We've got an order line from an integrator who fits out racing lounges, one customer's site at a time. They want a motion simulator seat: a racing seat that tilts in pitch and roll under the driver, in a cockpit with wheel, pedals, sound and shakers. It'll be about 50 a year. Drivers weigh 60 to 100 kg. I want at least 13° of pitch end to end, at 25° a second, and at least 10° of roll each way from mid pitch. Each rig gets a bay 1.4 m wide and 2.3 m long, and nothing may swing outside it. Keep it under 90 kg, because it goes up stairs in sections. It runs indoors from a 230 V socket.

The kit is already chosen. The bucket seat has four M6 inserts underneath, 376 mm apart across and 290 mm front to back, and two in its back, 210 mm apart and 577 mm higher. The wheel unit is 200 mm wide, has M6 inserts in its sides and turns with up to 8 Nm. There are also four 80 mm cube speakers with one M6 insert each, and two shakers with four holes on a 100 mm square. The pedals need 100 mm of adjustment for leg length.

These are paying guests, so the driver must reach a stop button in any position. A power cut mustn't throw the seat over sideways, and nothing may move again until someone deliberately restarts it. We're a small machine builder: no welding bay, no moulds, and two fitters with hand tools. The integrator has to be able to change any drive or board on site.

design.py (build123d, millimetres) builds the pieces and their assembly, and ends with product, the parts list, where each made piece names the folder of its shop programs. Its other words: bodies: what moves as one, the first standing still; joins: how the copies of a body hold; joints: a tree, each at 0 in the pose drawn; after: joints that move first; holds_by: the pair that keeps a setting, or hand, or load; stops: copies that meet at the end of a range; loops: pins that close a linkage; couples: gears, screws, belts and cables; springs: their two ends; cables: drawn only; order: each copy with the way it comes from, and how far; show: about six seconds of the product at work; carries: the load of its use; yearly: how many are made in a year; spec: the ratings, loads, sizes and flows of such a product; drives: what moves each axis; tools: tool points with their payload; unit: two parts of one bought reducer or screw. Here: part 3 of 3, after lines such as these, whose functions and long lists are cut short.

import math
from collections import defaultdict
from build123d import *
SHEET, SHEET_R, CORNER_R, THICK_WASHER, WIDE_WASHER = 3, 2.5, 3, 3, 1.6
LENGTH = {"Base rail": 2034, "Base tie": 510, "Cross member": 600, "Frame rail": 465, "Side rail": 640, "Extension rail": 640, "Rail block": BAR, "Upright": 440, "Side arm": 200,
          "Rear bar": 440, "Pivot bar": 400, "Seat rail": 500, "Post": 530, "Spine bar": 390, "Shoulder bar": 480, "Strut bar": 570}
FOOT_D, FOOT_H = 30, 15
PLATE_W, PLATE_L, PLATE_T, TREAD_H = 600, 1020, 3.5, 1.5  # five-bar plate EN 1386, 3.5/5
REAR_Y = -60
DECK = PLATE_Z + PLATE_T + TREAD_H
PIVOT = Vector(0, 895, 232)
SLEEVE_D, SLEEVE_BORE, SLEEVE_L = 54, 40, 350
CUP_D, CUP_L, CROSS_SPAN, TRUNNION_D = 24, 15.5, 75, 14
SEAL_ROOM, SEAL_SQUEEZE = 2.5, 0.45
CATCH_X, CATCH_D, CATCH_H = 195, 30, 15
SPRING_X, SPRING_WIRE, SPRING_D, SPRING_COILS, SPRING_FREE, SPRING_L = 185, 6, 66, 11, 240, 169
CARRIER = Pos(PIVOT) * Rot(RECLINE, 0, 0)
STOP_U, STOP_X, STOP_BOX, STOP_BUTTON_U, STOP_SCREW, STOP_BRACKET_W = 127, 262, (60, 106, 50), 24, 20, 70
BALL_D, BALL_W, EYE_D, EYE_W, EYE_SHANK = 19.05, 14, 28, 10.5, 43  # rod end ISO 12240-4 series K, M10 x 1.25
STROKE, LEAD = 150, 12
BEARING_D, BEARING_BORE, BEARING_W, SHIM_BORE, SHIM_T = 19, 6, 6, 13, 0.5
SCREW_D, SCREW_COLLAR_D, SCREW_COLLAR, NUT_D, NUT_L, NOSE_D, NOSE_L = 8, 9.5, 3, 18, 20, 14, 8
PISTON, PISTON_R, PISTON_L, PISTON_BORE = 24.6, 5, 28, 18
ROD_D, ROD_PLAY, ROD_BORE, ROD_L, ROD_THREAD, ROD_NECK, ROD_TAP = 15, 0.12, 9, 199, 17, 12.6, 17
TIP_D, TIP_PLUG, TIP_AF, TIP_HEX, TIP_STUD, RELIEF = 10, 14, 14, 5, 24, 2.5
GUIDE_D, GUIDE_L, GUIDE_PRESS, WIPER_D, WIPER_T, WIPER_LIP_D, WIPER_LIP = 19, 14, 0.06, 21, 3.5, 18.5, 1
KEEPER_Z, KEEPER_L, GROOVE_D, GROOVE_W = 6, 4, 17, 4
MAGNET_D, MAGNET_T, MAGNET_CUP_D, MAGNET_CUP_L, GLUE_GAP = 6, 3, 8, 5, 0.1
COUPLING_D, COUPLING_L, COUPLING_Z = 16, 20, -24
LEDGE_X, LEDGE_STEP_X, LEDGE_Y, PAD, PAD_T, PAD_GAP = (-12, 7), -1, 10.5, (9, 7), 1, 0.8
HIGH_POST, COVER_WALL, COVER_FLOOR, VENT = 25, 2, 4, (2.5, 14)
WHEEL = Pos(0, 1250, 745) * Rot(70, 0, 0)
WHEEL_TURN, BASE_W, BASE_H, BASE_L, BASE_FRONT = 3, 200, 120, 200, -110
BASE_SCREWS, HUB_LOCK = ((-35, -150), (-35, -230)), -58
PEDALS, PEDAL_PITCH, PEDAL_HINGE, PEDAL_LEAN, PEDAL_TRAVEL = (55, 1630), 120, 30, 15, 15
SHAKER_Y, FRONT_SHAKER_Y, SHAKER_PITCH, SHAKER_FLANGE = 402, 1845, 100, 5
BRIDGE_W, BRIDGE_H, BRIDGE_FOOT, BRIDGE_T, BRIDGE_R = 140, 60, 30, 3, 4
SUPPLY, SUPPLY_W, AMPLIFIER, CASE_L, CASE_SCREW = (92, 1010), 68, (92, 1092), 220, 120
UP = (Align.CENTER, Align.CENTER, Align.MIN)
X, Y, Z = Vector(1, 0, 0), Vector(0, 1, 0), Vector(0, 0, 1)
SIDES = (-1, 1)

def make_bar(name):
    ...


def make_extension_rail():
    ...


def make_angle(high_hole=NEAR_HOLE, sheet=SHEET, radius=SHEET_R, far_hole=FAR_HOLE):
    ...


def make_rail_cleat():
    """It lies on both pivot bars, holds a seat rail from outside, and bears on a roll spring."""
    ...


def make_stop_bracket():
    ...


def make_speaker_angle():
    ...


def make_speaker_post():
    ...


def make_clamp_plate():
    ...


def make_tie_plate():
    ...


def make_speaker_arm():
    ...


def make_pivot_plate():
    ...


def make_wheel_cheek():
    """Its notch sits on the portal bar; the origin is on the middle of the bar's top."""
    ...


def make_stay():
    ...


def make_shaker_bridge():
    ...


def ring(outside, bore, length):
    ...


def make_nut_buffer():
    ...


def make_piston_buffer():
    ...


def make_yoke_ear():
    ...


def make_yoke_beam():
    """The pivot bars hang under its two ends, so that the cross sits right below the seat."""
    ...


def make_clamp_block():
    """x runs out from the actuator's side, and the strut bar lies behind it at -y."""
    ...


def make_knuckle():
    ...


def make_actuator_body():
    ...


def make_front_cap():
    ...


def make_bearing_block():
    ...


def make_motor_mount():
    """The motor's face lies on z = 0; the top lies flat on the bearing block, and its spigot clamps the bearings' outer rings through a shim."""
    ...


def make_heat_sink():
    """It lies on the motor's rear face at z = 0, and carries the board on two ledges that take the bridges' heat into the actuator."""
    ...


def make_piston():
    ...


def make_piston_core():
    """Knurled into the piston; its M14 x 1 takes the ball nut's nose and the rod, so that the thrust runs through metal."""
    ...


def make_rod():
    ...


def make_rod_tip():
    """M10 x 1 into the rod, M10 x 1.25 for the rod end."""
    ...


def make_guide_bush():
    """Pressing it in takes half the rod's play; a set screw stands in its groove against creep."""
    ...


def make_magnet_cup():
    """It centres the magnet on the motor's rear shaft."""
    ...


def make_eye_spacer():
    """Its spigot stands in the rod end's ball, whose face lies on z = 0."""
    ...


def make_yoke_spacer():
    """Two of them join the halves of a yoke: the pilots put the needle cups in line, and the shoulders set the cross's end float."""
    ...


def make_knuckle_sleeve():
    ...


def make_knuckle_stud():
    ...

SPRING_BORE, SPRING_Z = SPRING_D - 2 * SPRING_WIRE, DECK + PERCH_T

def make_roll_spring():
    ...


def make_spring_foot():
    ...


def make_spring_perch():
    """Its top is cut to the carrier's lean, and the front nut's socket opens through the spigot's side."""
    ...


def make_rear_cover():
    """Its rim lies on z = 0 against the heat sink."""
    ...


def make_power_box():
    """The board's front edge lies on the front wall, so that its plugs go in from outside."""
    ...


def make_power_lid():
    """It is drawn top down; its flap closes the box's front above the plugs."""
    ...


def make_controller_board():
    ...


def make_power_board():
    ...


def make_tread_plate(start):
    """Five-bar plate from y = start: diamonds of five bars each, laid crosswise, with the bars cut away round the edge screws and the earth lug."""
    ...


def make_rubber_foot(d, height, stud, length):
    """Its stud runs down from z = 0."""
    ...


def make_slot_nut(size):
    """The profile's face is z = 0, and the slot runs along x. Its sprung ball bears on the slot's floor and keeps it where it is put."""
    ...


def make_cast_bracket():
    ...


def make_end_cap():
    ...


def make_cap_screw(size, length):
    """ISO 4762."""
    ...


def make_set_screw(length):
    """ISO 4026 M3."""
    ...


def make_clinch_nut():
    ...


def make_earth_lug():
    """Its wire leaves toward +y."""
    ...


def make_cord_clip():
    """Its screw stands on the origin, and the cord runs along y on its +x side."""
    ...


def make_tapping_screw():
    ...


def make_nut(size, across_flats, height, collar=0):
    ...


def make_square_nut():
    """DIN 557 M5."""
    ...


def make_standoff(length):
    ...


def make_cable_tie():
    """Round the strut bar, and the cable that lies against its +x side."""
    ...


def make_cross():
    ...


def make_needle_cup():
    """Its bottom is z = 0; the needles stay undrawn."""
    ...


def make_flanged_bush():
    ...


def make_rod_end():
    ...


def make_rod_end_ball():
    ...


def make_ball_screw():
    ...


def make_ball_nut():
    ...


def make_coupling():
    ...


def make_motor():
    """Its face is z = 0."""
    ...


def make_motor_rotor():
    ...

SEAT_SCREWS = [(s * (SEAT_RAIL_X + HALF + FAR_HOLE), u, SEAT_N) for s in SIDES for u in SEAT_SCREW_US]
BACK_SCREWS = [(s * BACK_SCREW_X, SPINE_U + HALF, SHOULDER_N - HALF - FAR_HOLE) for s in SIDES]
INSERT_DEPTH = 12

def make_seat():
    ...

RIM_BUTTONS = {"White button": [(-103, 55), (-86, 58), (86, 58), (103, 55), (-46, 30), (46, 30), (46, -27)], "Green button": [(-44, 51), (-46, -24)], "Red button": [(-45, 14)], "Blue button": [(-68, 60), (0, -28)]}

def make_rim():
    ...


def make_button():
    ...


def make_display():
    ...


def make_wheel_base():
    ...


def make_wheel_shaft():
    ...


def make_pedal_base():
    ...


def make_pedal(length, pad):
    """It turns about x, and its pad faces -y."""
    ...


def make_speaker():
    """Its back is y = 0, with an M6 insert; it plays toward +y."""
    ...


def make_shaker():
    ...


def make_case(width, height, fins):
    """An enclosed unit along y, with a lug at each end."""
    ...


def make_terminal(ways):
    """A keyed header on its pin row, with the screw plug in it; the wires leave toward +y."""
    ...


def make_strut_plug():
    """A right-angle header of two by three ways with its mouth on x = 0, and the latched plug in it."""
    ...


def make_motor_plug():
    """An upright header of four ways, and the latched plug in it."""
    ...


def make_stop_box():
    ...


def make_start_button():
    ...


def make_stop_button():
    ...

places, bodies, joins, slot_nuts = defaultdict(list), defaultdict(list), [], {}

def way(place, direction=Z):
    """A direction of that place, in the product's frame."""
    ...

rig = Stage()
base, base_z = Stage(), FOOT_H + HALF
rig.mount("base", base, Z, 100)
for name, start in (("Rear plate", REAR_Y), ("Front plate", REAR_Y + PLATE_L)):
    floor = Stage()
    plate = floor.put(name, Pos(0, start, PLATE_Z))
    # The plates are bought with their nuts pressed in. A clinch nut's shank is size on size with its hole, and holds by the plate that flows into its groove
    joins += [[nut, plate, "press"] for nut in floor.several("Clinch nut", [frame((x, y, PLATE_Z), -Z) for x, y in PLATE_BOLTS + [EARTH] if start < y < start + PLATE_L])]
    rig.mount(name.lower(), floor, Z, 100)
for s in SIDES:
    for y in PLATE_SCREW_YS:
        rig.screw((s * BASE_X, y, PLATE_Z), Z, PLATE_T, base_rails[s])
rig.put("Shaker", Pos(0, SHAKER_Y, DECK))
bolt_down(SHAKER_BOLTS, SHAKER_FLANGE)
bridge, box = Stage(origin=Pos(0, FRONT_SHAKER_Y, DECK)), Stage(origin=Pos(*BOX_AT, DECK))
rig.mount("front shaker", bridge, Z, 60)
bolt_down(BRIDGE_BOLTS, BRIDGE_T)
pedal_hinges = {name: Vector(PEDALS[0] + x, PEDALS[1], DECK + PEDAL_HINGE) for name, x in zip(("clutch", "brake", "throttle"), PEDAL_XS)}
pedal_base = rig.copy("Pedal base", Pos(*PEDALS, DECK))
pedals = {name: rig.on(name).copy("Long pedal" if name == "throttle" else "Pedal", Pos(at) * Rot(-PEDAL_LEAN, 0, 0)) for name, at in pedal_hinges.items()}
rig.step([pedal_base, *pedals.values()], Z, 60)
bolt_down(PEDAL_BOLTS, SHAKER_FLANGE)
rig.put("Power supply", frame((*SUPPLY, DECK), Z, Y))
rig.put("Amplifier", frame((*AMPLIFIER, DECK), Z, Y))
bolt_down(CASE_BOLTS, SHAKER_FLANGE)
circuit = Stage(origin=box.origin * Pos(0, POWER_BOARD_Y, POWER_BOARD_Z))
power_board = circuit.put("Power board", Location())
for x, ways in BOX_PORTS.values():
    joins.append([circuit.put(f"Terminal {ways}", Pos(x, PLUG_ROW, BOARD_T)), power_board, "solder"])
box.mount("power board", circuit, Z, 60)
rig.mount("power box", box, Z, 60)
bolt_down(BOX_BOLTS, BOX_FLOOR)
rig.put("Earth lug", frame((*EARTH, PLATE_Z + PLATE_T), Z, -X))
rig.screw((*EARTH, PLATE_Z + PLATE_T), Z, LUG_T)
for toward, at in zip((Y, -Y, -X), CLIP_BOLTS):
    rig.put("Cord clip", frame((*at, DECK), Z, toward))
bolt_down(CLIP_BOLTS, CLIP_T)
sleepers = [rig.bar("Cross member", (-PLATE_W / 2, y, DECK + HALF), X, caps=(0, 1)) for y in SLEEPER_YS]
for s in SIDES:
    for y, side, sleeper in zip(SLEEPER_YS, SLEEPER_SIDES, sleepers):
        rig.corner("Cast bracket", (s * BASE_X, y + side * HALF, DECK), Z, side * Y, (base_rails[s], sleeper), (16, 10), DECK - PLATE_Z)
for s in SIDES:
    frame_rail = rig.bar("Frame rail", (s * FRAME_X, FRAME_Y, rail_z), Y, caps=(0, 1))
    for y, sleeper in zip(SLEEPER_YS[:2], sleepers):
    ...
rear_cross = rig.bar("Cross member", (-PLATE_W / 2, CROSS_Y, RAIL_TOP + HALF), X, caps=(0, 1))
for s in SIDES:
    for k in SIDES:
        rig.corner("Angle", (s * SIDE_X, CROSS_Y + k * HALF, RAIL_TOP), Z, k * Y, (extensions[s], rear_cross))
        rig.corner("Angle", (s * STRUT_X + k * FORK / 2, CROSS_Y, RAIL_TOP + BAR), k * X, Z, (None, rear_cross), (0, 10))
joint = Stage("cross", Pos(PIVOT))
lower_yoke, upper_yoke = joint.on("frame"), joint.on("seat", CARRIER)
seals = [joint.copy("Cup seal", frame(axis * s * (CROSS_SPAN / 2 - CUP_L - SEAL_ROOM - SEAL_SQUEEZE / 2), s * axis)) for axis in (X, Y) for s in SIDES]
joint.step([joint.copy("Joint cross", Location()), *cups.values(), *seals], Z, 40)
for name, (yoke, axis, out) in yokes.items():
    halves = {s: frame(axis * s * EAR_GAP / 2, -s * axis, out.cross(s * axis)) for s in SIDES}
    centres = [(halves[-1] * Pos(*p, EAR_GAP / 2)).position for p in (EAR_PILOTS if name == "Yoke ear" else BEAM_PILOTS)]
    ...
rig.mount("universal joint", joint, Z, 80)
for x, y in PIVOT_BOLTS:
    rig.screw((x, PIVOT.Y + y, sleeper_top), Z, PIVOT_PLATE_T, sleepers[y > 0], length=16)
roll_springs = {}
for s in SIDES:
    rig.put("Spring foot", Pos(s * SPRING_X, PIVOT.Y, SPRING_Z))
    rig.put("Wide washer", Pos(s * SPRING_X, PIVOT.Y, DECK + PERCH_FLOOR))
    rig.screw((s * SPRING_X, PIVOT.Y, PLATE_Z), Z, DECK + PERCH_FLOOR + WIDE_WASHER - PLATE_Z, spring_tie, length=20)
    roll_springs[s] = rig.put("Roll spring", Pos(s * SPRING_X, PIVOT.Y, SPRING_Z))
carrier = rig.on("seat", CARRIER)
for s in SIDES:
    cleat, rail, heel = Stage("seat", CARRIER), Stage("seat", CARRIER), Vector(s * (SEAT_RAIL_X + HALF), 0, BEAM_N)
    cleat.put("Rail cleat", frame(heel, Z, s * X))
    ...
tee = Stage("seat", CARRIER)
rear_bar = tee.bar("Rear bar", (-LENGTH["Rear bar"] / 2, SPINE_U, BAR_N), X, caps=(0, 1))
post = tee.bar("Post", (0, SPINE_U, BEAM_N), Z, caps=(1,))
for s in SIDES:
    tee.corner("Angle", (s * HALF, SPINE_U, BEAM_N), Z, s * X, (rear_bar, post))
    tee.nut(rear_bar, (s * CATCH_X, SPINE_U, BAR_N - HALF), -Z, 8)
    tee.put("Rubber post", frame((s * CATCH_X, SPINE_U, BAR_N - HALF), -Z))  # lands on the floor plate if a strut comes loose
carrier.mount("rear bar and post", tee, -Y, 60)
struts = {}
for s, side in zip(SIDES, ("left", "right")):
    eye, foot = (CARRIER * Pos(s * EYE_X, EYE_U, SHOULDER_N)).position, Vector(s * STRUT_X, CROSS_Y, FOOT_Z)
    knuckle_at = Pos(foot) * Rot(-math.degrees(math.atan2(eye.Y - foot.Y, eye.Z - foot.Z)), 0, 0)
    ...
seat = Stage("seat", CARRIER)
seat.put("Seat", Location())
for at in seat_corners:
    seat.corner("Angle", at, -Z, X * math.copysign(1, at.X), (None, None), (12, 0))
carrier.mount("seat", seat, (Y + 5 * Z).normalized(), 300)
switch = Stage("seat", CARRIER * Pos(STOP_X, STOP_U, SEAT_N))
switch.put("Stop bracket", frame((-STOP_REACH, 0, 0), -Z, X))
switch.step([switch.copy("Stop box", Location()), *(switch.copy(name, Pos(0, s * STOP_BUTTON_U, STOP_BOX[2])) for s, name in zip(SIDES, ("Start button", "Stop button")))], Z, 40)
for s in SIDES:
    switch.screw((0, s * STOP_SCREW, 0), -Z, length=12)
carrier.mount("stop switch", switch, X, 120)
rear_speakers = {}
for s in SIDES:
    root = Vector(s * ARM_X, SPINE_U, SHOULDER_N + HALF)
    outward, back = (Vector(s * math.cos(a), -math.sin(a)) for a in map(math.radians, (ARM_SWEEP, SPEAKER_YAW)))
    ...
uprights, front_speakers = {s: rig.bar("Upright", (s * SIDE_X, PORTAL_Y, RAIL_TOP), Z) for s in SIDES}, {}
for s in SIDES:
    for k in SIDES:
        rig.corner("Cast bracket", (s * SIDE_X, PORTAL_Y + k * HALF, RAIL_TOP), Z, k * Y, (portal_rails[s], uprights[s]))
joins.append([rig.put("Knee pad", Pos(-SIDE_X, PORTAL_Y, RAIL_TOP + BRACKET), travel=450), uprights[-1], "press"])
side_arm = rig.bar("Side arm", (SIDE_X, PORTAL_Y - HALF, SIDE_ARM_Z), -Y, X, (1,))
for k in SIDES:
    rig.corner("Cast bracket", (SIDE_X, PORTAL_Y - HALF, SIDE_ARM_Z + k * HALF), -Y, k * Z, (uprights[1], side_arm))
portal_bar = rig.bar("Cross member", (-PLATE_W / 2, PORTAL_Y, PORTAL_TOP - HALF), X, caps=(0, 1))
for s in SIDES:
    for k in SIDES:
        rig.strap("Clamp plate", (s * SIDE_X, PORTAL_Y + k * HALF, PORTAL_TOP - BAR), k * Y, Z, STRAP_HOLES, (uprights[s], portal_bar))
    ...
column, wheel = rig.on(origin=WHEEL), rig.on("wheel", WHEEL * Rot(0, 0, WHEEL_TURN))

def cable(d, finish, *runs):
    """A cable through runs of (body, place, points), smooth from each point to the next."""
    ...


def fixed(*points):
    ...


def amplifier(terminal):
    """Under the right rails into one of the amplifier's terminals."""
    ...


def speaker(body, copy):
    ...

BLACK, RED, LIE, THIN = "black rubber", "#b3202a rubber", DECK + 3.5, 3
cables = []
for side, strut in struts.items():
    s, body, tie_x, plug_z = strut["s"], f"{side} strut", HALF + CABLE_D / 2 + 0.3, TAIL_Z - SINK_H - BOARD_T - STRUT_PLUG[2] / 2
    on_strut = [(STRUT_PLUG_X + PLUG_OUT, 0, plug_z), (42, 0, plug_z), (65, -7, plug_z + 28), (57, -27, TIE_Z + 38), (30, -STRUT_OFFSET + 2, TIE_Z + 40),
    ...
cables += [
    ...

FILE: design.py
    cable(THIN, BLACK, speaker("seat", rear_speakers[1]), ("seat", Location(), [(356, 250, 765), (358, 275, 680)]),
          fixed((345, 284, 500), (318, 255, 370), (300, 232, 240), (312, 215, 100), (322, 260, 3), (316, 600, 2), (320, 900, 2), (322, 1062, 2), (342, 1094, 28), (320, 1096, 64)), amplifier(2)),
    cable(THIN, BLACK, speaker("seat", rear_speakers[-1]), ("seat", Location(), [(-392, 265, 760), (-385, 295, 680)]),
          fixed((-395, 331, 520), (-420, 347, 340), (-450, 336, 120), (-470, 290, 3), (-440, 220, 2), (-350, 330, 2), (-318, 600, 2), (-250, 790, 2), (-100, 1000, 2), (290, 1100, 2), (336, 1104, 28), (318, 1104, 64)), amplifier(3)),
    cable(4, RED, fixed((-52, FRONT_SHAKER_Y + 41, DECK + BRIDGE_H + 72), (-62, 1893, DECK + BRIDGE_H + 72), (-115, 1885, 165), (-190, 1800, 135), (-215, 1700, 75), (-258, 1645, LIE + 3), (-304, 1612, LIE), (-328, 1575, 20),
                        (-290, 1510, 2), (0, 1330, 2), (300, 1135, 2), (336, 1114, 28), (318, 1112, 64)), amplifier(4)),
    cable(THIN, BLACK, speaker("frame", front_speakers[-1]), fixed((-246, 1458, 650), (-235, 1450, 592), (-170, 1446, 592), (-115, 1470, 566), (0, 1452, 560), (115, 1470, 566), (205, 1448, 578), (262, 1450, 540), (264, 1450, 320),
          (294, 1440, 170), (310, 1400, 90), (304, 1330, LIE), (304, 1190, LIE), (312, 1138, 66)), amplifier(5)),
    cable(THIN, BLACK, speaker("frame", front_speakers[1]), fixed((298, 1456, 650), (308, 1448, 561), (304, 1446, 442), (312, 1445, 350), (304, 1420, 170), (300, 1385, 85), (294, 1330, LIE + 4), (294, 1260, LIE), (294, 1190, LIE + 2), (304, 1146, 64)), amplifier(6)),
    cable(4, BLACK, ("frame", WHEEL, [(-40, -30, BASE_FRONT - BASE_L), (-40, -30, BASE_FRONT - BASE_L - 25)]),
          fixed((-110, 1540, 520), (-225, 1490, 505), (-272, 1462, 440), (-272, 1462, 200), (-244, 1482, 118), (-226, 1515, LIE + 14), (-222, 1580, LIE + 1), (-235, 1975, LIE + 1), (-225, 2040, 4), (-225, 2060, 2))),
    cable(4, BLACK, ("frame", WHEEL, [(40, -30, BASE_FRONT - BASE_L), (40, -30, BASE_FRONT - BASE_L - 25)]),
          fixed((120, 1540, 530), (230, 1490, 515), (276, 1456, 440), (276, 1462, 200), (228, 1620, 90), (PEDALS[0] + PEDAL_PITCH + 42, 1690, DECK + 25), (PEDALS[0] + PEDAL_PITCH + 20, 1690, DECK + 25))),
]

if __name__ == "__main__":
    def copies(name, piece):
        return [place * piece for place in places[name]]

    assembly = Compound(children=[
        *copies("Base rail", make_bar("Base rail")),  # Base rail
        *copies("Base tie", make_bar("Base tie")),  # Base tie
        *copies("Cross member", make_bar("Cross member")),  # Cross member
        *copies("Frame rail", make_bar("Frame rail")),  # Frame rail
        *copies("Side rail", make_bar("Side rail")),  # Side rail
        *copies("Extension rail", make_extension_rail()),  # Extension rail
        *copies("Rail block", make_bar("Rail block")),  # Rail block
        *copies("Upright", make_bar("Upright")),  # Upright
        *copies("Side arm", make_bar("Side arm")),  # Side arm
        *copies("Rear bar", make_bar("Rear bar")),  # Rear bar
        *copies("Seat rail", make_bar("Seat rail")),  # Seat rail
        *copies("Post", make_bar("Post")),  # Post
        *copies("Spine bar", make_bar("Spine bar")),  # Spine bar
        *copies("Shoulder bar", make_bar("Shoulder bar")),  # Shoulder bar
        *copies("Strut bar", make_bar("Strut bar")),  # Strut bar
        *copies("Pivot bar", make_bar("Pivot bar")),  # Pivot bar
        *copies("Angle", make_angle()),  # Angle
        *copies("Black angle", make_angle()),  # Black angle
        *copies("Rail cleat", make_rail_cleat()),  # Rail cleat
        *copies("Stop bracket", make_stop_bracket()),  # Stop bracket
        *copies("Clamp plate", make_clamp_plate()),  # Clamp plate
        *copies("Tie plate", make_tie_plate()),  # Tie plate
        *copies("Stay", make_stay()),  # Stay
        *copies("Speaker arm", make_speaker_arm()),  # Speaker arm
        *copies("Speaker angle", make_speaker_angle()),  # Speaker angle
        *copies("Speaker post", make_speaker_post()),  # Speaker post
        *copies("Wheel cheek", make_wheel_cheek()),  # Wheel cheek
        *copies("Shaker bridge", make_shaker_bridge()),  # Shaker bridge
        *copies("Pivot plate", make_pivot_plate()),  # Pivot plate
        *copies("Yoke beam", make_yoke_beam()),  # Yoke beam
        *copies("Yoke ear", make_yoke_ear()),  # Yoke ear
        *copies("Yoke spacer", make_yoke_spacer()),  # Yoke spacer
        *copies("Roll spring", make_roll_spring()),  # Roll spring
        *copies("Spring foot", make_spring_foot()),  # Spring foot
        *copies("Spring perch", make_spring_perch()),  # Spring perch
        *copies("Knuckle", make_knuckle()),  # Knuckle
        *copies("Knuckle sleeve", make_knuckle_sleeve()),  # Knuckle sleeve
        *copies("Knuckle stud", make_knuckle_stud()),  # Knuckle stud
        *copies("Clamp block", make_clamp_block()),  # Clamp block
        *copies("Eye spacer", make_eye_spacer()),  # Eye spacer
        *copies("Actuator body", make_actuator_body()),  # Actuator body
        *copies("Front cap", make_front_cap()),  # Front cap
        *copies("Guide bush", make_guide_bush()),  # Guide bush
        *copies("Bearing block", make_bearing_block()),  # Bearing block
        *copies("Motor mount", make_motor_mount()),  # Motor mount
        *copies("Heat sink", make_heat_sink()),  # Heat sink
        *copies("Piston", make_piston()),  # Piston
        *copies("Piston core", make_piston_core()),  # Piston core
        *copies("Magnet cup", make_magnet_cup()),  # Magnet cup
        *copies("Rod", make_rod()),  # Rod
        *copies("Rod tip", make_rod_tip()),  # Rod tip
        *copies("Nut buffer", make_nut_buffer()),  # Nut buffer
        *copies("Piston buffer", make_piston_buffer()),  # Piston buffer
        *copies("Rear cover", make_rear_cover()),  # Rear cover
        *copies("Controller board", make_controller_board()),  # Controller board
        *copies("Power box", make_power_box()),  # Power box
        *copies("Power lid", make_power_lid()),  # Power lid
        *copies("Power board", make_power_board()),  # Power board
        *copies("Rear plate", make_tread_plate(REAR_Y)),  # Rear plate
        *copies("Front plate", make_tread_plate(REAR_Y + PLATE_L)),  # Front plate
        *copies("Foot", make_rubber_foot(FOOT_D, FOOT_H, 8, 8)),  # Foot
        *copies("Rubber post", make_rubber_foot(CATCH_D, CATCH_H, 8, 8)),  # Rubber post
        *copies("Cast bracket", make_cast_bracket()),  # Cast bracket
        *copies("End cap", make_end_cap()),  # End cap
        *copies("Knee pad", ring(SLEEVE_D, SLEEVE_BORE, SLEEVE_L)),  # Knee pad
        *copies("Joint cross", make_cross()),  # Joint cross
        *copies("Needle cup", make_needle_cup()),  # Needle cup
        *copies("Cup seal", ring(22, TRUNNION_D, SEAL_ROOM + SEAL_SQUEEZE)),  # Cup seal
        *copies("Flanged bush", make_flanged_bush()),  # Flanged bush
        *copies("Rod end", make_rod_end()),  # Rod end
        *copies("Rod end ball", make_rod_end_ball()),  # Rod end ball
        *copies("Ball screw", make_ball_screw()),  # Ball screw
        *copies("Ball nut", make_ball_nut()),  # Ball nut
        *copies("Bearing outer ring", ring(BEARING_D, 10.3, BEARING_W)),  # Bearing outer ring
        *copies("Bearing inner ring", ring(10.2, BEARING_BORE, BEARING_W)),  # Bearing inner ring
        *copies("Bearing shim", ring(BEARING_D - 0.1, SHIM_BORE, SHIM_T)),  # Bearing shim
        *copies("Coupling", make_coupling()),  # Coupling
        *copies("Motor", make_motor()),  # Motor
        *copies("Motor rotor", make_motor_rotor()),  # Motor rotor
        *copies("Encoder magnet", Cylinder(MAGNET_D / 2, MAGNET_T, align=UP)),  # Encoder magnet
        *copies("Wiper", ring(WIPER_D + 2 * SEAL_SQUEEZE, ROD_D - ROD_PLAY - SEAL_SQUEEZE, WIPER_T)),  # Wiper
        *copies("Long standoff", make_standoff(HIGH_POST)),  # Long standoff
        *copies("Thermal pad", Box(*PAD, PAD_T, align=UP)),  # Thermal pad
        *copies("Cable tie", make_cable_tie()),  # Cable tie
        *copies("Seat", make_seat()),  # Seat
        *copies("Wheel base", make_wheel_base()),  # Wheel base

        *copies("Wheel shaft", make_wheel_shaft()),  # Wheel shaft
        *copies("Rim", make_rim()),  # Rim
        *copies("Rim display", make_display()),  # Rim display
        *copies("White button", make_button()),  # White button
        *copies("Green button", make_button()),  # Green button
        *copies("Red button", make_button()),  # Red button
        *copies("Blue button", make_button()),  # Blue button
        *copies("Pedal base", make_pedal_base()),  # Pedal base
        *copies("Pedal", make_pedal(150, 76)),  # Pedal
        *copies("Long pedal", make_pedal(200, 110)),  # Long pedal
        *copies("Speaker", make_speaker()),  # Speaker
        *copies("Shaker", make_shaker()),  # Shaker
        *copies("Power supply", make_case(SUPPLY_W, 39, 6)),  # Power supply
        *copies("Amplifier", make_case(84, 48, 8)),  # Amplifier
        *copies("Terminal 2", make_terminal(2)),  # Terminal 2
        *copies("Terminal 4", make_terminal(4)),  # Terminal 4
        *copies("Terminal 6", make_terminal(6)),  # Terminal 6
        *copies("Strut plug", make_strut_plug()),  # Strut plug
        *copies("Motor plug", make_motor_plug()),  # Motor plug
        *copies("Stop box", make_stop_box()),  # Stop box
        *copies("Stop button", make_stop_button()),  # Stop button
        *copies("Start button", make_start_button()),  # Start button
        *copies("Slot nut M6", make_slot_nut(6)),  # Slot nut M6
        *copies("Slot nut M8", make_slot_nut(8)),  # Slot nut M8
        *copies("Square nut", make_square_nut()),  # Square nut
        *copies("Lock nut M6", make_nut(6, 10, 5.2, 1.8)),  # Lock nut M6
        *copies("Shaft nut", make_nut(6, 10, 3)),  # Shaft nut
        *copies("Tip nut", make_nut(10, 16, 5)),  # Tip nut
        *copies("Clinch nut", make_clinch_nut()),  # Clinch nut
        *copies("Earth lug", make_earth_lug()),  # Earth lug
        *copies("Cord clip", make_cord_clip()),  # Cord clip
        *copies("Thick washer", ring(17, 6.4, THICK_WASHER)),  # Thick washer
        *copies("Wide washer", ring(18, 6.4, WIDE_WASHER)),  # Wide washer
        *copies("Set screw", make_set_screw(5)),  # Set screw
        *copies("Bush screw", make_set_screw(KEEPER_L)),  # Bush screw
        *copies("Tapping screw", make_tapping_screw()),  # Tapping screw
        *copies("Screw M3x10", make_cap_screw(3, 10)),  # Screw M3x10
        *copies("Screw M3x35", make_cap_screw(3, 35)),  # Screw M3x35
        *copies("Screw M3x70", make_cap_screw(3, 70)),  # Screw M3x70
        *copies("Screw M4x16", make_cap_screw(4, 16)),  # Screw M4x16
        *copies("Screw M5x30", make_cap_screw(5, 30)),  # Screw M5x30
        *copies("Screw M6x10", make_cap_screw(6, 10)),  # Screw M6x10
        *copies("Screw M6x12", make_cap_screw(6, 12)),  # Screw M6x12
        *copies("Screw M6x16", make_cap_screw(6, 16)),  # Screw M6x16
        *copies("Screw M6x20", make_cap_screw(6, 20)),  # Screw M6x20
        *copies("Screw M6x25", make_cap_screw(6, 25)),  # Screw M6x25
        *copies("Screw M6x40", make_cap_screw(6, 40)),  # Screw M6x40
        *copies("Screw M6x45", make_cap_screw(6, 45)),  # Screw M6x45
        *copies("Screw M6x75", make_cap_screw(6, 75)),  # Screw M6x75
        *copies("Screw M8x20", make_cap_screw(8, 20)),  # Screw M8x20
        *copies("Screw M8x25", make_cap_screw(8, 25)),  # Screw M8x25
    ])


def made(name, material, finish, **more):
    return {name: {"folder": name.lower().replace(" ", "_"), "material": material, "finish": finish, **more}}


def bought(name, sold_as, material, finish, grams, *threads, **more):
    return {name: {"bought": sold_as, "material": material, "finish": finish, "grams": grams, **({"threads": list(threads)} if threads else {}), **more}}


def thread(d, pitch, start, direction, depth, male=False):
    return {"male": male, "d": d, "pitch": pitch, "from": list(Vector(start)), "to": list(Vector(start) + direction * depth)}


PROFILE, ALLOY, STEEL, STAINLESS, ACETAL = "aluminium 6063-T6", "aluminium 6061-T6", "structural steel S355", "stainless steel 303", "acetal (POM)"
SHEET_ALLOY, ARM_ALLOY, RUBBER, BRASS = "aluminium 5052-H32", "aluminium 7075-T6", "rubber NBR", "brass C360"
CROSS_KIT, ROD_END = "universal joint cross 24 x 75 with four sealed needle bearing cups", "rod end bearing ISO 12240-4 K, 10 bore, M10 x 1.25 female"
BALL_SCREW = "ball screw 8 x 12 C7, ends machined with a collar, with M14 x 1 nose nut"
STEPPER = "stepper motor NEMA 17 x 60, 0.62 Nm at 4 A a phase, 0.45 ohm, 0.9 mH, rear shaft 5 x 10, through-bolt version"
THRUST_BEARING = "angular contact ball bearing 726A, 6 x 19 x 6, of a matched face-to-face pair, 1 kN axial"
WHEEL_BASE, RIM, PEDAL_SET = "force-feedback wheel base with servo motor, 24 V 120 W, 8 Nm", "formula wheel rim 270 with quick release", "three-pedal set with return springs and sensors"
STOP, TREAD = "control box with latching emergency stop switch, 2 NC, and start button, 1 NO, 24 V 3 A, M6 inserts", "five-bar tread plate EN 1386 3.5/5, 1020 x 600, cut, drilled and fitted with M6 clinch nuts"
PITCH_RANGE, ROLL_RANGE, DRIVER = 15, 19, (0, 72, 294)
# Each actuator is rated 100 N, which takes 2 A and loses under 1 W in its bridges; at 400 mm/s the motor turns 2000 rpm and its back EMF is 23 V.
# The peak is that of the bridges' current limit, less the motor's detent torque. With the roll springs a 100 kg driver asks under 50 N over the whole roll range.
THRUST, SPEED, SCREW_EFFICIENCY = 100, 400, 0.9
HOLDING_TORQUE, RATED_AMPS, LIMIT_AMPS, DETENT_TORQUE = 620, 4, 5.6, 20
PEAK_THRUST = int(2 * math.pi * (HOLDING_TORQUE * LIMIT_AMPS / (math.sqrt(2) * RATED_AMPS) - DETENT_TORQUE) * SCREW_EFFICIENCY / LEAD)

product = {
    "name": "2DOF motion simulator seat",
    "yearly": 50,
    "pieces": {
        **{name: piece for bar in LENGTH for name, piece in made(bar, PROFILE, "aluminium").items()},
        **made("Angle", STEEL, "zinc steel"),
        **made("Black angle", STEEL, "black paint"),
        **made("Rail cleat", STEEL, "zinc steel"),
        **made("Stop bracket", STEEL, "zinc steel"),
        **made("Clamp plate", STEEL, "zinc steel"),
        **made("Tie plate", STEEL, "zinc steel"),
        **made("Stay", STEEL, "zinc steel"),
        **made("Speaker arm", ARM_ALLOY, "aluminium"),
        **made("Speaker angle", STEEL, "zinc steel"),
        **made("Speaker post", STEEL, "zinc steel"),
        **made("Wheel cheek", STEEL, "black paint"),
        **made("Shaker bridge", SHEET_ALLOY, "aluminium"),
        **made("Pivot plate", STEEL, "zinc steel"),
        **made("Yoke beam", ALLOY, "aluminium"),
        **made("Yoke ear", ALLOY, "aluminium"),
        **made("Yoke spacer", ALLOY, "aluminium"),
        **made("Roll spring", "spring steel", "black paint"),
        **made("Spring foot", "PA12", "black plastic"),
        **made("Spring perch", "PA12", "black plastic"),
        **made("Knuckle", ALLOY, "aluminium"),
        **made("Knuckle sleeve", STAINLESS, "stainless steel"),
        **made("Knuckle stud", STAINLESS, "stainless steel"),
        **made("Clamp block", ALLOY, "aluminium"),
        **made("Eye spacer", ALLOY, "#1d4fd0 anodised aluminium"),
        **made("Actuator body", PROFILE, "aluminium"),
        **made("Front cap", ALLOY, "#6b6662 anodised aluminium"),
        **made("Guide bush", ACETAL, "white plastic"),
        **made("Bearing block", ALLOY, "black anodised aluminium"),
        **made("Motor mount", ALLOY, "black anodised aluminium"),
        **made("Heat sink", ALLOY, "black anodised aluminium"),
        **made("Piston", ACETAL, "white plastic"),
        **made("Piston core", BRASS, "brass", threads=[thread(NOSE_D, 1, (0, 0, 0), Z, PISTON_L)]),
        **made("Magnet cup", BRASS, "brass"),
        **made("Rod", STAINLESS, "stainless steel", threads=[thread(NOSE_D, 1, (0, 0, 0), Z, ROD_THREAD - RELIEF, True), thread(TIP_D, 1, (0, 0, ROD_L), -Z, ROD_TAP)]),
        **made("Rod tip", STAINLESS, "stainless steel", threads=[thread(TIP_D, 1, (0, 0, -RELIEF), -Z, TIP_PLUG - RELIEF, True), thread(TIP_D, 1.25, (0, 0, TIP_HEX + RELIEF), Z, TIP_STUD - RELIEF, True)]),
        **made("Nut buffer", RUBBER, "black rubber"),
        **made("Piston buffer", RUBBER, "black rubber"),
        **made("Rear cover", "PA12", "black plastic"),
        **made("Controller board", "FR4", "green"),
        **made("Power box", "PA12", "dark grey plastic"),
        **made("Power lid", SHEET_ALLOY, "aluminium"),
        **made("Power board", "FR4", "green"),
        **bought("Rear plate", TREAD + ", rear hole pattern", SHEET_ALLOY, "aluminium", 6400),
        **bought("Front plate", TREAD + ", front hole pattern", SHEET_ALLOY, "aluminium", 6400),
        **bought("Foot", "machine foot 30 x 15, rubber pad on steel, M8 stud cut to 8", "steel", "black rubber", 30, thread(8, 1.25, (0, 0, 0), -Z, 8, True)),
        **bought("Rubber post", "buffer 30 x 15, rubber bonded to steel, M8 stud cut to 8", "steel", "black rubber", 25, thread(8, 1.25, (0, 0, 0), -Z, 8, True)),
        **bought("Cast bracket", "die-cast corner bracket 28 x 28 for slot 8 profile", "aluminium A380", "aluminium", 16),
        **bought("End cap", "end cap 30 x 30 for slot 8 profile", "PA6", "black plastic", 3),
        **bought("Knee pad", "foam tube 54 x 40, 350 long", "foam", "grey foam", 15),
        **bought("Joint cross", CROSS_KIT, "case-hardening steel 16MnCr5", "steel", 200),
        **bought("Needle cup", CROSS_KIT, "bearing steel 100Cr6", "steel", 35),
        **bought("Cup seal", CROSS_KIT, RUBBER, "black rubber", 1),
        **bought("Flanged bush", "flanged polymer plain bearing 10 x 12 x 10", "PA6", "dark grey plastic", 1),
        **bought("Rod end", ROD_END, "steel", "zinc steel", 58, thread(TIP_D, 1.25, (0, 0, -EYE_SHANK), Z, 21)),
        **bought("Rod end ball", ROD_END, "bearing steel 100Cr6", "chrome", 17),
        **bought("Ball screw", BALL_SCREW, "hardened shaft steel", "steel", 75, thread(BEARING_BORE, 0.75, (0, 0, -11), Z, 6, True)),
        **bought("Ball nut", BALL_SCREW, "bearing steel 100Cr6", "steel", 30, thread(NOSE_D, 1, (0, 0, NUT_L), Z, NOSE_L, True)),
        **bought("Bearing outer ring", THRUST_BEARING, "bearing steel 100Cr6", "steel", 6),
        **bought("Bearing inner ring", THRUST_BEARING, "bearing steel 100Cr6", "steel", 2),
        **bought("Bearing shim", "shim ring DIN 988, 13 x 19, chosen from 0.4 to 0.6 thick", "steel", "steel", 0.6),
        **bought("Coupling", "beam coupling 16 x 20, 1.8 Nm, bores 5 and 5", STAINLESS, "stainless steel", 26, *(thread(3, 0.5, (COUPLING_D / 2, 0, s * COUPLING_L / 4), -X, 5.5) for s in SIDES)),
        **bought("Motor", STEPPER, "steel", "black paint", 370),
        **bought("Motor rotor", STEPPER, "steel", "steel", 130),
        "Encoder magnet": {"bought": "MAGNET 6x3"},  # magnetised across its diameter
        **bought("Wiper", "rod wiper seal 15 x 21 x 3.5", RUBBER, "black rubber", 1),
        **bought("Long standoff", f"hex spacer M3 x {HIGH_POST}, male-female", BRASS, "brass", 5, thread(3, 0.5, (0, 0, 0), -Z, 6, True), thread(3, 0.5, (0, 0, HIGH_POST), -Z, 7)),
        **bought("Thermal pad", "thermal gap pad 9 x 7 x 1, 6 W/mK, self-adhesive", "silicone", "grey rubber", 0.2),
        **bought("Cable tie", "cable tie 7.6 x 200", "PA6", "black plastic", 3),
        **bought("Seat", "racing bucket seat, upholstered, on its own frame with M6 inserts", "steel", "#1c1d26 fabric", 9500,
                 *(thread(6, 1, p, Z, INSERT_DEPTH) for p in SEAT_SCREWS), *(thread(6, 1, p, Y, INSERT_DEPTH) for p in BACK_SCREWS)),
        **bought("Wheel base", WHEEL_BASE, ALLOY, "black paint", 3900, *(thread(6, 1, (s * BASE_W / 2, *p), -s * X, INSERT_DEPTH) for s in SIDES for p in BASE_SCREWS)),
        **bought("Wheel shaft", WHEEL_BASE, ALLOY, "aluminium", 400, thread(6, 1, (0, 20, HUB_LOCK), -Y, 14)),
        **bought("Rim", RIM, ALLOY, "black paint", 1100),
        **bought("Rim display", RIM, "PC", "light grey plastic", 5),
        **{name: piece for button in RIM_BUTTONS for name, piece in bought(button, RIM, "ABS", button.split()[0].lower() + " plastic", 1).items()},
        **bought("Pedal base", PEDAL_SET, ALLOY, "black paint", 2600),
        **bought("Pedal", PEDAL_SET, ALLOY, "dark grey paint", 240),
        **bought("Long pedal", PEDAL_SET, ALLOY, "dark grey paint", 300),
        **bought("Speaker", "cube speaker in its cabinet, 4 ohm 20 W, M6 insert", "ABS", "#2a282e plastic", 400, thread(6, 1, (0, 0, 0), Y, INSERT_DEPTH)),
        **bought("Shaker", "tactile transducer 4 ohm 50 W", "aluminium A380", "black paint", 1900),
        **bought("Power supply", "enclosed earthed power supply 230 V to 24 V 14.6 A, fused, with leads", ALLOY, "aluminium", 1300),
        **bought("Amplifier", "enclosed earthed six-channel amplifier 230 V 200 W, fused, with low-pass filter", ALLOY, "black paint", 1200),
        **bought("Terminal 2", "pluggable terminal block 3.5 mm, 2 ways, keyed, 8 A", "PA6 V0", "green plastic", 2),
        **bought("Terminal 4", "pluggable terminal block 3.5 mm, 4 ways, keyed, 8 A", "PA6 V0", "green plastic", 4),
        **bought("Terminal 6", "pluggable terminal block 3.5 mm, 6 ways, keyed, 8 A", "PA6 V0", "green plastic", 6),
        **bought("Strut plug", "latching connector 3.0 mm, Micro-Fit type, 2 x 3 ways, right-angle header and plug, 5 A", "PA6 V0", "white plastic", 2),
        **bought("Motor plug", "latching connector 3.0 mm, Micro-Fit type, 4 ways, upright header and plug, 6.5 A", "PA6 V0", "white plastic", 1.5),
        **bought("Stop box", STOP, "PC", "yellow plastic", 190, *(thread(6, 1, (0, s * STOP_SCREW, 0), Z, INSERT_DEPTH) for s in SIDES)),
        **bought("Stop button", STOP, "PC", "red plastic", 20),
        **bought("Start button", STOP, "PC", "green plastic", 10),
        **bought("Slot nut M6", "T-slot nut M6 with spring ball, for slot 8", "steel", "zinc steel", 9, thread(6, 1, (0, 0, -0.5), -Z, 6.5)),
        **bought("Slot nut M8", "T-slot nut M8 with spring ball, for slot 8", "steel", "zinc steel", 8, thread(8, 1.25, (0, 0, -0.5), -Z, 6.5)),
        **bought("Square nut", "square nut DIN 557 M5", "steel", "zinc steel", 1.3, thread(5, 0.8, (0, 0, 0), -Z, 4)),
        **bought("Wide washer", "wide washer ISO 7093, 6.4 x 18", "steel", "zinc steel", 2.8),
        **bought("Thick washer", "thick washer DIN 7349, 6.4 x 17 x 3", "steel", "zinc steel", 4.6),
        **bought("Earth lug", "crimp ring terminal, 6.4 hole, for 1.5 mm2", "copper", "tin", 1),
        **bought("Cord clip", "P-clip 6.6 that grips a 7 mm cord, for M6", "PA6", "black plastic", 2),
        "Lock nut M6": {"bought": "ISO7040 M6"},
        "Shaft nut": {"bought": "ISO4035 M6x0.75"},
        "Tip nut": {"bought": "ISO4035 M10x1.25"},
        "Clinch nut": {"bought": "CLINCH M6"},  # pressed in by the plates' maker
        "Bush screw": {"bought": "ISO4026 M3x4"},
        "Set screw": {"bought": "ISO4026 M3x5"},
        "Tapping screw": {"bought": "TAPPING 2.9x9.5"},
        **{name: {"bought": name.replace("Screw", "ISO4762"), "finish": "blackened steel" if name < "Screw M5" else "zinc steel"} for name in places if name.startswith("Screw M")},
    },
    "bodies": dict(bodies),
    "joins": joins,  # every thread without a lock nut also takes medium threadlocker, and M6 into slot nuts is drawn to 9 Nm
    "joints": [
        # Roll and pitch share the rods' stroke: full roll is reached at mid pitch only.
        {"name": "roll", "type": "hinge", "on": "frame", "moves": "cross", "at": PIVOT, "axis": Y, "range": [-ROLL_RANGE, ROLL_RANGE], "after": {"pitch": PITCH_RANGE / 2}},
        {"name": "pitch", "type": "hinge", "on": "cross", "moves": "seat", "at": PIVOT, "axis": -X, "range": [0, PITCH_RANGE]},
        # Foot and swing have no stops of their own: their ranges are what the stroke asks of them
        *(joint for side, strut in struts.items() for joint in (
            {"name": f"{side} foot", "type": "hinge", "on": "frame", "moves": f"{side} knuckle", "at": strut["foot"], "axis": -X, "range": [0, 10]},
            {"name": f"{side} swing", "type": "hinge", "on": f"{side} knuckle", "moves": f"{side} strut", "at": strut["pin"], "axis": way(strut["at"], Y), "range": [-18, 18]},
            {"name": f"{side} rod", "type": "slide", "on": f"{side} strut", "moves": f"{side} rod", "at": strut["eye"], "axis": strut["axis"], "range": [0, STROKE]},
            {"name": f"{side} motor", "type": "hinge", "on": f"{side} strut", "moves": f"{side} screw", "at": strut["at"].position, "axis": strut["axis"]})),
        {"name": "steering", "type": "hinge", "on": "frame", "moves": "wheel", "at": WHEEL.position, "axis": way(WHEEL), "range": [-450 - WHEEL_TURN, 450 - WHEEL_TURN]},
        # Nothing holds a pedal where it is put: the set's own springs return it to its rear stop
        *({"name": name, "type": "hinge", "on": "frame", "moves": name, "at": at, "axis": -X, "range": [0, PEDAL_TRAVEL], "holds_by": [pedals[name], pedal_base]} for name, at in pedal_hinges.items()),
    ],
    "loops": [{"between": [f"{side} rod", "seat"], "type": "ball", "at": strut["eye"], "axis": X} for side, strut in struts.items()],
    "couples": [{"follows": f"{side} motor", "drive": f"{side} rod", "ratio": -360 / LEAD, "between": [strut["screw"], strut["nut"]], "unit": True} for side, strut in struts.items()],
    "stops": [*({"joint": f"{side} rod", "at": at, "between": [strut[piece], buffer]} for side, strut in struts.items() for at, piece, buffer in zip((0, STROKE), ("nut", "piston"), strut["buffers"])),
              *({"joint": name, "at": at, "between": [pedal, pedal_base]} for name, pedal in pedals.items() for at in (0, PEDAL_TRAVEL))],
    "springs": [{"copy": spring, "from": ["frame", [s * SPRING_X, PIVOT.Y, SPRING_Z]], "to": ["seat", [s * SPRING_X, PIVOT.Y, SPRING_Z + SPRING_L]]} for s, spring in roll_springs.items()],
    "drives": [*({"joint": f"{side} rod", "by": [strut["motor"], strut["rotor"]], "rated": THRUST, "peak": PEAK_THRUST, "speed": SPEED, "brake": False} for side, strut in struts.items()),
               {"joint": "steering", "by": ["Wheel base-1", "Wheel shaft-1"], "rated": 5, "peak": 8, "speed": 1200, "brake": False}],
    "tools": [{"on": "Seat-1", "at": (CARRIER * Pos(DRIVER)).position, "payload_kg": 100}],
    "carries": [{"on": ["Seat-1"], "newtons": 1000}],
    "cables": cables,
    "order": rig.steps,
    "show": [{"move": {"left rod": 75, "right rod": 75, "throttle": PEDAL_TRAVEL}, "seconds": 1},
             {"move": {"left rod": 140, "right rod": 140, "throttle": 0, "brake": PEDAL_TRAVEL}, "seconds": 0.8},
             {"move": {"left rod": 105, "right rod": 45, "steering": 100, "brake": 0}, "seconds": 1.1},
             {"move": {"left rod": 45, "right rod": 105, "steering": -100}, "seconds": 1.3},
             {"move": {"left rod": 75, "right rod": 75, "steering": 0, "throttle": PEDAL_TRAVEL}, "seconds": 0.9},
             {"move": {"left rod": 0, "right rod": 0, "throttle": 0}, "seconds": 0.9}],
    "spec": {"grams": 80000, "volts": 24, "loads": [{"on": "Joint cross-1", "newtons": 3000, "way": [0, 0, -1]}]},
}
